Subject: Mid clamp for our module rail

Hello,

We make racking for framed solar modules on pitched roofs. We need a mid clamp: the clamp that stands between two neighbouring modules and holds both frames down on our rail. We expect to use 1,000,000 a year, at a works cost of no more than 0.60 euro each, fasteners included.

The rail is extruded aluminium with a yield of 240 MPa. Its top channel has a mouth 19 mm wide. Inside, it is 24 mm wide, and 25 mm deep from the rail's top. One lip is 2 mm thick, the other 7 mm. Module frames are 40 to 50 mm high, with an outer wall 2 mm thick. A later version for frames of 30 to 40 mm should change as little as possible.

Fitters work on a ladder or a roof. The clamp must arrive in one piece, go in from above anywhere along the rail, and tighten from above with one hand tool. Our drivers are set to 15 N m. A broken module must come out the same way. Please stay below 90 g, as they carry clamps up by the hundred.

The clamp should space modules no more than 20 mm apart and stand no more than 5 mm above the frames. The module makers want 8 to 15 mm of cover on each frame, over a length of at least 35 mm. Allow for a module sitting 2 mm off.

Design for wind suction of 2.4 kPa on modules of 2 square metres, each held at four points, and for 25 years outdoors inland without maintenance. Our own clips earth the frames.

We saw, machine, punch, fold and weld in house. We buy castings, forgings, extrusions, pressings, mouldings, standard fasteners and surface treatment.

Regards,
Purchasing and Product, Roof Systems

**Design reasoning**

**What pulls on the clamp**

Wind first. 2.4 kPa on 2 m² is 4.8 kN a module, or 1.2 kN at each of its four points. A mid clamp serves two modules, so it sees 2.4 kN upward.

Tightening is harsher. With an M8 thread and a nut factor of 0.2, 15 N m gives 15,000 / (0.2 × 8) = 9.4 kN. That is nearly four times the wind, so the joint stays closed. Each frame and each rail lip takes half, 4.7 kN. An M8 has 36.6 mm² of stress area, so the bolt sees 256 MPa, against 450 MPa for A2-70 stainless.

**Getting under two unequal lips**

The nut must enter a 19 mm mouth from above and then be too wide to leave. A nut slid in from the rail's end is simplest, but it can't be added halfway along. That leaves a nut that turns a quarter turn in the channel, or one that tilts in.

I size the quarter-turn nut at the rail's limits. It can be about 18.5 mm wide to pass the mouth, and two opposite corners must be cut to a 12 mm radius so that it can swing. That leaves about 15 mm of bearing length under each lip. Pushed against one wall, it has only 1 mm of flat under the far lip: 4,690 / (15 × 1) = 310 MPa. The rail yields at 240 MPa, so a harder nut would not help.

A tilting nut keeps square ends and can be as long as I like. I make it 20 mm long and 23 mm wide, with 0.5 mm of play each side in the channel. A high flange goes under the 2 mm lip and a low toe under the 7 mm lip, so the section is a Z with its two bearing faces 5 mm apart in height. Each hooks 2 mm under its lip, 1.5 mm of it flat: 4,690 / (20 × 1.5) = 156 MPa. Against one wall the shorter flat is 1 mm, which gives 234 MPa.

Flange and toe are 5 mm thick. With the force 2.75 mm out from the waist, the root sees 4,690 × 2.75 / (20 × 5² / 6) = 155 MPa. The shoulder over the toe and the heel under the flange are rounded to 2.3 mm so that the nut can roll past the lips, at about 30 degrees. I estimate a few tenths of a millimetre to spare, to be tried on a piece of rail. The bolt's tip must stay inside the nut meanwhile.

Once upright, the nut can turn only about 3 degrees before its corners meet the channel walls, so it needs no holding while the bolt turns.

**A head sunk in the gap**

The modules may stand 20 mm apart, and nothing may rise more than 5 mm above them. A hexagon head in that gap needs room for a socket spanner around it, about 18 mm, plus walls: too wide. A socket head is 13 mm across and takes a 6 mm key from inside. It fits a 14 mm counterbore, and 2 mm of wall each side makes the stem 18 mm wide. The washer must fit too, so I take the narrow DIN 7980 spring washer, 12.7 mm across. It lies flat at full preload, so it springs back only if the joint has lost most of its pull.

The counterbore is 12 mm deep. Pressed washer and head fill 10 mm, so the head lies 2 mm below the top. Below the seat I leave a 6 mm floor. Rain drains through the washer's split and the 8.4 mm hole.

**Wings that bear near the stem**

Each wing reaches 12 mm over its frame, 10 mm if the module sits 2 mm off. It is 4 mm thick, but a shallow field along the top leaves 3.8 mm at the root. As a wing bends up, it bears on the frame's outer wall. With the module 2 mm off, the middle of that wall is 3 mm from the stem. At 36 mm long, the root sees 4,690 × 3 / (36 × 3.8² / 6) = 162 MPa. Beyond 16.5 mm from the centre the wing tapers, since little bending is left there.

The alternative is a hat folded from stainless sheet. Around a 14 mm opening for the head, the 18 mm stem leaves room for 2 mm of sheet each side. Its wing would see 4,690 × 3 / (36 × 2² / 6) = 586 MPa, above the 210 MPa or so of annealed 304. My solid section in steel would be strong enough, but at about 97 g the cap alone would break the 90 g limit. In aluminium it weighs about 33 g. At 40 mm long it would weigh 38 g, and the clamp would pass 90 g once its nut is long enough for 15 N m.

**One bolt length for 40 to 50 mm frames**

With an M8 × 55, the tip hangs 4 mm above the channel floor on a 40 mm frame. On a 50 mm frame 10 mm of thread is engaged, about 9 mm of it full. Taking half the thread's cylinder as aluminium, the nut's thread sees 9,400 / (π × 8 × 9 / 2) = 83 MPa in shear, against about 139 MPa at yield. A 60 mm bolt would strike the floor on the low frame, and a 50 mm bolt would engage only 5 mm on the high one. For frames of 30 to 40 mm an M8 × 45 gives the same clearances, and nothing else changes.

**Making a million for 0.60 euro**

Cap and nut each have one constant section, so both are extruded in 6061-T6 and sawn. Die-cast zinc would give a nut with no sawing, but zinc creeps under steady load on a hot roof and would lose preload.

The cost aim settles the finish. I anodise full lengths to 15 micrometres and saw afterwards, instead of racking two million small pieces. The price is bare metal at sawn ends and in holes. All machining is from above in one set-up: the cap is drilled, counterbored and chamfered; the nut is drilled, countersunk and tapped. A small vee along the nut's crest centres the drill.

Bolt and washer are bought in A2 stainless, the bolt fully threaded.

**Putting it together**

The washer drops into the counterbore, the bolt goes through, and the nut is run on about 7 mm, which keeps the tip inside it. On the roof the fitter tilts the nut in, stands the bolt up, turns the cap across the rail, lifts it over the frames and tightens.

**Check against the brief**

- Spacing, 20 mm at most: met. The stem sets 18 mm; a module 2 mm off makes it 20 mm.
- Height above frames, 5 mm at most: met, 4 mm.
- Cover, 8 to 15 mm over at least 35 mm: met, 10 to 12 mm over 36 mm.
- Mass below 90 g: not met yet with the nut that 15 N m needs. The clamp is about 73 g as drawn. That nut's length alone adds over 13 g, which makes 86 g and leaves about 4 g for its added height, for the spring that holds it up and for a shape that can't go in the wrong way round.
- Frames of 40 to 50 mm: met. The lower range needs only another bolt.
- Entry from above, in one piece: to be tested on the rail, with the longer, taller nut.
- One tool, from above: met, a 6 mm key.
- Module change: met for taking a module out, missed for refitting the clamp on frames above about 45 mm. The bolt and cap lift off, but the nut drops to the channel floor. On frames above about 45 mm the bolt, resting on its untightened washer, no longer catches the nut's thread, so the nut must be lifted or a clamp put in from the open side. The new nut therefore needs a spring or the like to hold it up under the lips, which isn't in the model yet.
- 15 N m: missed. The clamp's other pieces stay below yield, but for the nut that isn't shown: against one wall it has almost no margin (234 of 240 MPa), and a nut factor slightly under my assumed 0.2 would use it up. The longer nut below brings this to 4,690 / 44 = 107 MPa. The rail's 2 mm lip is the doubt. With the nut against the opposite wall, its flat ends 1.5 mm from the lip's root, and a beam sum gives 4,690 × 1.5 / (20 × 2² / 6) = 528 MPa. So short a stub is no true beam, so a pull test must decide. If it fails, only the buyer can allow a lower driver setting, and hasn't been asked yet. 10 N m still gives 6.25 kN, 2.6 times the wind load, but the same sum then gives 352 MPa, so that setting needs the test too, and a nut longer than 20 × 352 / 240 = 29 mm. To carry 15 N m the nut must be longer than 20 × 528 / 240 = 44 mm. Across its tapped hole, where a section of about 11 × 10 mm is left, it would then bend at 9,400 × 44 / 8 / (11 × 10² / 6) = 282 MPa, so it must be taller too. The added metal must keep clear of the lips as the nut rolls in, where there are only a few tenths of a millimetre to spare.
- Wind, 2.4 kN: to be tested together with the lip. The preload itself is nearly four times the lift.
- 25 years outdoors: to be tested. The bare ends and holes are the places to watch.
- 0.60 euro: not costed. Plain extrusions, anodising in lengths, single set-ups and stock fasteners serve it, but the sum must be done with the new nut before release.

Three more weak points. At 20 N m the nut against one wall would reach 312 MPa and yield locally, so the driver setting matters. Nothing stops a fitter from facing the nut the wrong way, which leaves only one side hooked; the instructions in each box, still to be drawn up, must show the flange under the thin lip. A half-hooked nut could let a module blow off, so its section must be changed until it can't go under the lips the wrong way round. That shape has to be worked out and may add weight. And nothing holds the cap up before tightening, so the fitter lifts it by hand.

**Still to do**

The model that follows doesn't have the new nut yet.

1. Draw the new nut, longer, taller, held up in the channel and unable to go in the wrong way round, then weigh and cost the clamp with it. This holds up release.
2. Try the nut both ways round in the rail, then set it the right way round, against the wall under the thick lip, and pull it with 9.4 kN. This holds up release too.
3. Draw up the instructions for each box, showing the flange under the thin lip.

design.py (build123d, millimetres) builds the pieces and their assembly, and ends with product, the parts list, where each made piece names the folder of its shop programs. Its other words: bodies: what moves as one, the first standing still; joins: how the copies of a body hold; joints: a tree, each at 0 in the pose drawn; holds_by: the pair that keeps a setting, or hand, or load; stops: copies that meet at the end of a range; order: each copy with the way it comes from, and how far; show: about six seconds of the product at work; stands: false if it is held, hung or bolted down; mounted: what a wall, door or bench holds; comes_out: pulls right out; part_of: the larger machine; carries: the load of its use; yearly: how many are made in a year; spec: the ratings, loads, sizes and flows of such a product; tools: tool points with their payload.

FILE: design.py
"""Mid clamp for framed solar modules: a T cap, drawn down by a socket bolt toward a tilt-in rail nut."""
from build123d import *


ALLOY = "aluminium 6061-T6"
ANODISE_UM = 15  # both extrusions are anodised in full lengths; sawn ends and holes stay bright

# Bolt: ISO 4762 M8 in A2-70, the fully threaded kind, for an ISO 2936 key
THREAD_D = 8
PITCH = 1.25
BOLT_LENGTH = 55  # for frames 40 to 50 high; frames of 30 to 40 take a bolt of 45
TIP_CHAMFER = 0.6
HEAD_D = 13
HEAD_HEIGHT = 8
HEAD_CHAMFER = 0.7
KEY_SIZE = 6
SOCKET_DEPTH = 4.4

# Spring washer: DIN 7980 M8, under the head
WASHER_D = 12.7
WASHER_BORE = 8.1
WASHER_SECTION = 2  # drawn pressed flat; it stands twice as high until tightened
SPLIT_WIDTH = 0.35
SPLIT_ANGLE = 30

# Cap
CAP_LENGTH = 36  # the module makers ask for 35; more only adds weight
CAP_WIDTH = 42
STEM_WIDTH = 18  # sets the gap between the modules
STEM_HEIGHT = 14
WING_THICKNESS = 4  # each wing bears next to the stem, over the outer wall of its frame
CAP_HEIGHT = STEM_HEIGHT + WING_THICKNESS
TOP_WIDTH = 33  # the wings slope away from here
KNEE_WIDTH = 38  # where the slope eases toward the bead at the tip
KNEE_THICKNESS = 2.4
TIP_THICKNESS = 1.9
RECESS_WIDTH = 28  # shallow field between two lands on the top
RECESS_DEPTH = 0.2
RECESS_RAMP = 1.5
BEAD_R = 1.5
BLEND_R = 2
CORNER_R = 0.5  # other corners of both extrusions
BORE_D = 14
BORE_DEPTH = 12
MOUTH_D = 16
CLEARANCE_D = 8.4  # ISO 273 fine: gives the washer a wide seat and keeps the head off the bore's wall

# Rail nut: a Z section, alike after a half turn but for its two grooves and the flange's lead-in
NUT_LENGTH = 20
NUT_WIDTH = 23  # over flange and toe, which bear under the stepped lips of the maker's rail
NUT_HEIGHT = 12
WAIST_WIDTH = 15
CREST_WIDTH = 9.5  # stands in the rail's mouth
CREST_HEIGHT = 1
CREST_R = 0.4
FLANGE_THICKNESS = 5
SHOULDER_R = 2.3  # lets the nut roll in past the lips
LEAD_IN_R = 1  # under the flange's tip, which passes the lip last
VEE_WIDTH = 1.2  # along the crest; centres the drill
VEE_DEPTH = 0.3
GROOVE_Z = 3  # along the toe's tip
GROOVE_WIDTH = 1.6
GROOVE_DEPTH = 0.8
COUNTERSINK_D = 8.6

BARE_THREAD = 40
NUT_TURN = 5  # the nut is free to turn until it is in the rail
CAP_Z = NUT_HEIGHT + BARE_THREAD
WASHER_Z = CAP_Z + CAP_HEIGHT - BORE_DEPTH
BOLT_Z = WASHER_Z + WASHER_SECTION
ENGAGED = NUT_HEIGHT + BOLT_LENGTH - BOLT_Z

# Use: the maker's rail has a channel 24 wide and 25 deep from its top, with a mouth of 19
# With the bolt's tip inside it, the nut rolls in toe first and hooks 2 under each lip.
# On the lowest frame of a bolt's range, the tip stays 4 above the channel's floor.
RAIL_LIP = 2  # thickness of the lip over the flange; that over the toe is 7
FRAME_HEIGHT = 40
STROKE = CAP_Z + STEM_HEIGHT - (NUT_HEIGHT - CREST_HEIGHT + RAIL_LIP + FRAME_HEIGHT)
DEGREES_PER_MM = 360 / PITCH
ACROSS_RAIL = NUT_TURN + 90  # the cap's turn on the roof
TORQUE = 15  # N m
NUT_FACTOR = 0.2
PRELOAD = 1000 * TORQUE / (NUT_FACTOR * THREAD_D)  # N
WIND_LIFT = 2400  # N


def cap_corners():
    """The T section, as (y, z, corner radius)."""
    half = [
        (STEM_WIDTH / 2, 0, CORNER_R),
        (STEM_WIDTH / 2, STEM_HEIGHT, CORNER_R),
        (CAP_WIDTH / 2, STEM_HEIGHT, CORNER_R),
        (CAP_WIDTH / 2, STEM_HEIGHT + TIP_THICKNESS, BEAD_R),
        (KNEE_WIDTH / 2, STEM_HEIGHT + KNEE_THICKNESS, BLEND_R),
        (TOP_WIDTH / 2, CAP_HEIGHT, BLEND_R),
        (RECESS_WIDTH / 2, CAP_HEIGHT, 0),
        (RECESS_WIDTH / 2 - RECESS_RAMP, CAP_HEIGHT - RECESS_DEPTH, 0),
    ]
    return half + [(-y, z, r) for y, z, r in reversed(half)]


def nut_side(tip_r):
    """Half of the Z section, from sole to crest, as (y, z, corner radius)."""
    flange_top = NUT_HEIGHT - CREST_HEIGHT
    return [
        (CREST_WIDTH / 2, 0, CREST_R),
        (CREST_WIDTH / 2, CREST_HEIGHT, CREST_R),
        (WAIST_WIDTH / 2, CREST_HEIGHT, SHOULDER_R),
        (WAIST_WIDTH / 2, flange_top - FLANGE_THICKNESS, CORNER_R),
        (NUT_WIDTH / 2, flange_top - FLANGE_THICKNESS, tip_r),
        (NUT_WIDTH / 2, flange_top, CORNER_R),
        (CREST_WIDTH / 2, flange_top, CREST_R),
        (CREST_WIDTH / 2, NUT_HEIGHT, CREST_R),
    ]


def nut_corners():
    """The Z section, as (y, z, corner radius)."""
    flange_side = nut_side(LEAD_IN_R)
    toe_side = [(-y, NUT_HEIGHT - z, r) for y, z, r in nut_side(CORNER_R)]
    over_toe, under_toe = toe_side[:5], toe_side[5:]
    vee = [
        (VEE_WIDTH / 2, NUT_HEIGHT, 0),
        (0, NUT_HEIGHT - VEE_DEPTH, 0),
        (-VEE_WIDTH / 2, NUT_HEIGHT, 0),
    ]
    groove = [
        (-NUT_WIDTH / 2, GROOVE_Z + GROOVE_WIDTH / 2, CORNER_R),
        (-NUT_WIDTH / 2 + GROOVE_DEPTH, GROOVE_Z, CORNER_R),
        (-NUT_WIDTH / 2, GROOVE_Z - GROOVE_WIDTH / 2, CORNER_R),
    ]
    return flange_side + vee + over_toe + groove + under_toe


def profile(corners):
    """An extrusion's section with its corners rounded, square to x."""
    with BuildSketch(Plane.YZ) as outline:
        Polygon(*[(y, z) for y, z, _ in corners], align=None)
        for y, z, radius in corners:
            if radius:
                fillet(outline.vertices().sort_by_distance((y, z, 0))[0], radius)
    return outline.sketch


def make_cap():
    with BuildPart() as cap:
        extrude(profile(cap_corners()), amount=CAP_LENGTH / 2, both=True)
        with Locations((0, 0, CAP_HEIGHT)):
            CounterBoreHole(CLEARANCE_D / 2, BORE_D / 2, BORE_DEPTH)
        with Locations((0, 0, CAP_HEIGHT - RECESS_DEPTH)):
            CounterSinkHole(CLEARANCE_D / 2, MOUTH_D / 2, counter_sink_angle=90)
    return cap.part


def make_rail_nut():
    with BuildPart() as nut:
        extrude(profile(nut_corners()), amount=NUT_LENGTH / 2, both=True)
        with Locations((0, 0, NUT_HEIGHT)):  # ISO 261 M8-6H, tapped right through
            CounterSinkHole(THREAD_D / 2, COUNTERSINK_D / 2, counter_sink_angle=90)
    return nut.part


def make_bolt():
    with BuildPart() as bolt:
        Cylinder(HEAD_D / 2, HEAD_HEIGHT, align=(Align.CENTER, Align.CENTER, Align.MIN))
        Cylinder(THREAD_D / 2, BOLT_LENGTH, align=(Align.CENTER, Align.CENTER, Align.MAX))
        chamfer(bolt.edges().sort_by(Axis.Z)[-1], HEAD_CHAMFER)
        chamfer(bolt.edges().sort_by(Axis.Z)[0], TIP_CHAMFER)
        with BuildSketch(Plane.XY.offset(HEAD_HEIGHT)):
            RegularPolygon(KEY_SIZE / 2, 6, major_radius=False)
        extrude(amount=-SOCKET_DEPTH, mode=Mode.SUBTRACT)
    return bolt.part


def make_spring_washer():
    with BuildPart() as washer:
        with BuildSketch():
            Circle(WASHER_D / 2)
            Circle(WASHER_BORE / 2, mode=Mode.SUBTRACT)
        extrude(amount=WASHER_SECTION)
        with Locations(Location((WASHER_D / 2, 0, WASHER_SECTION / 2), (SPLIT_ANGLE, 0, 0))):
            Box(WASHER_D / 2, SPLIT_WIDTH, 2 * WASHER_SECTION, mode=Mode.SUBTRACT)
    return washer.part


if __name__ == "__main__":
    assembly = Compound(children=[
        Location((0, 0, 0), (0, 0, NUT_TURN)) * make_rail_nut(),  # Rail nut-1
        Location((0, 0, CAP_Z)) * make_cap(),  # Cap-1
        Location((0, 0, WASHER_Z)) * make_spring_washer(),  # Spring washer-1
        Location((0, 0, BOLT_Z)) * make_bolt(),  # Bolt-1
    ])

product = {
    "name": "Solar panel mid clamp",
    "yearly": 1_000_000,
    "part_of": "solar module mounting rack",
    "stands": False,
    "mounted": ["Rail nut-1"],
    "pieces": {
        "Cap": {"folder": "cap", "material": ALLOY, "finish": "anodised aluminium"},
        "Rail nut": {"folder": "rail_nut", "material": ALLOY, "finish": "anodised aluminium"},
        "Bolt": {"bought": f"ISO4762 M{THREAD_D}x{BOLT_LENGTH} fully threaded, A2-70",
                 "material": "stainless steel 304", "finish": "stainless steel"},
        "Spring washer": {"bought": "spring lock washer M8, DIN 7980, square section, 8.1 x 12.7 x 2",
                          "material": "stainless steel 304", "finish": "stainless steel", "grams": 1},
    },
    "bodies": {"nut": ["Rail nut-1"], "bolt": ["Bolt-1"], "cap": ["Cap-1", "Spring washer-1"]},
    # The washer lies loose on the counterbore's floor and could turn or lift by itself
    "joins": [["Spring washer-1", "Cap-1", "rests"]],
    "joints": [
        # This is the range off the roof; on it, the module frames end the stroke.
        {"name": "tighten", "type": "screw", "on": "nut", "moves": "bolt", "at": [0, 0, NUT_HEIGHT],
         "axis": [0, 0, 1], "pitch": PITCH, "comes_out": True,
         "range": [-BARE_THREAD * DEGREES_PER_MM, ENGAGED * DEGREES_PER_MM]},
        # The cap is lifted by hand and laid on the module frames; without them it drops onto the nut.
        {"name": "cap", "type": "turn-slide", "on": "bolt", "moves": "cap", "at": [0, 0, CAP_Z],
         "axis": [0, 0, 1], "range": [-BARE_THREAD, 0], "holds_by": "hand"},
    ],
    "stops": [
        {"joint": "tighten", "at": -BARE_THREAD * DEGREES_PER_MM, "between": ["Cap-1", "Rail nut-1"]},
        {"joint": "cap.slide", "at": -BARE_THREAD, "between": ["Cap-1", "Rail nut-1"]},
        {"joint": "cap.slide", "at": 0, "between": ["Spring washer-1", "Bolt-1"]},
    ],
    "order": [
        {"put": ["Cap-1"]},
        {"put": ["Spring washer-1"], "from": [0, 0, 1], "travel": CAP_HEIGHT},
        {"put": ["Bolt-1"], "from": [0, 0, 1], "travel": BOLT_LENGTH + CAP_HEIGHT},
        {"put": ["Rail nut-1"], "from": [0, 0, -1], "travel": NUT_HEIGHT},  # screwed on
    ],
    "show": [
        {"move": {"cap.slide": -BARE_THREAD}, "seconds": 0.8},
        {"move": {"cap.slide": -STROKE, "cap.turn": ACROSS_RAIL}, "seconds": 1.4},
        {"move": {"tighten": -STROKE * DEGREES_PER_MM, "cap.slide": 0,
                  "cap.turn": ACROSS_RAIL + STROKE * DEGREES_PER_MM}, "seconds": 3.8, "steady": True},
    ],
    "carries": [{"on": ["Cap-1"], "newtons": WIND_LIFT, "way": [0, 0, 1]}],
    "spec": {
        "size": [CAP_LENGTH, CAP_WIDTH, CAP_Z + CAP_HEIGHT],
        "grams": 73,
        "mates": [["Rail nut-1", "M8"], ["Rail nut-1", "solar rail channel"], ["Cap-1", "solar panel frame"]],
        # Between laid modules the bolt is run out and lifts straight off with the cap; the nut stays in the rail.
        "swap": {"pull": [0, 0, 1], "grip": "Cap-1", "release": "tighten", "live": False, "tools": True},
        "loads": [{"joint": "tighten", "newton_metres": TORQUE},
                  {"on": "Cap-1", "newtons": PRELOAD, "way": [0, 0, 1]}],
    },
}
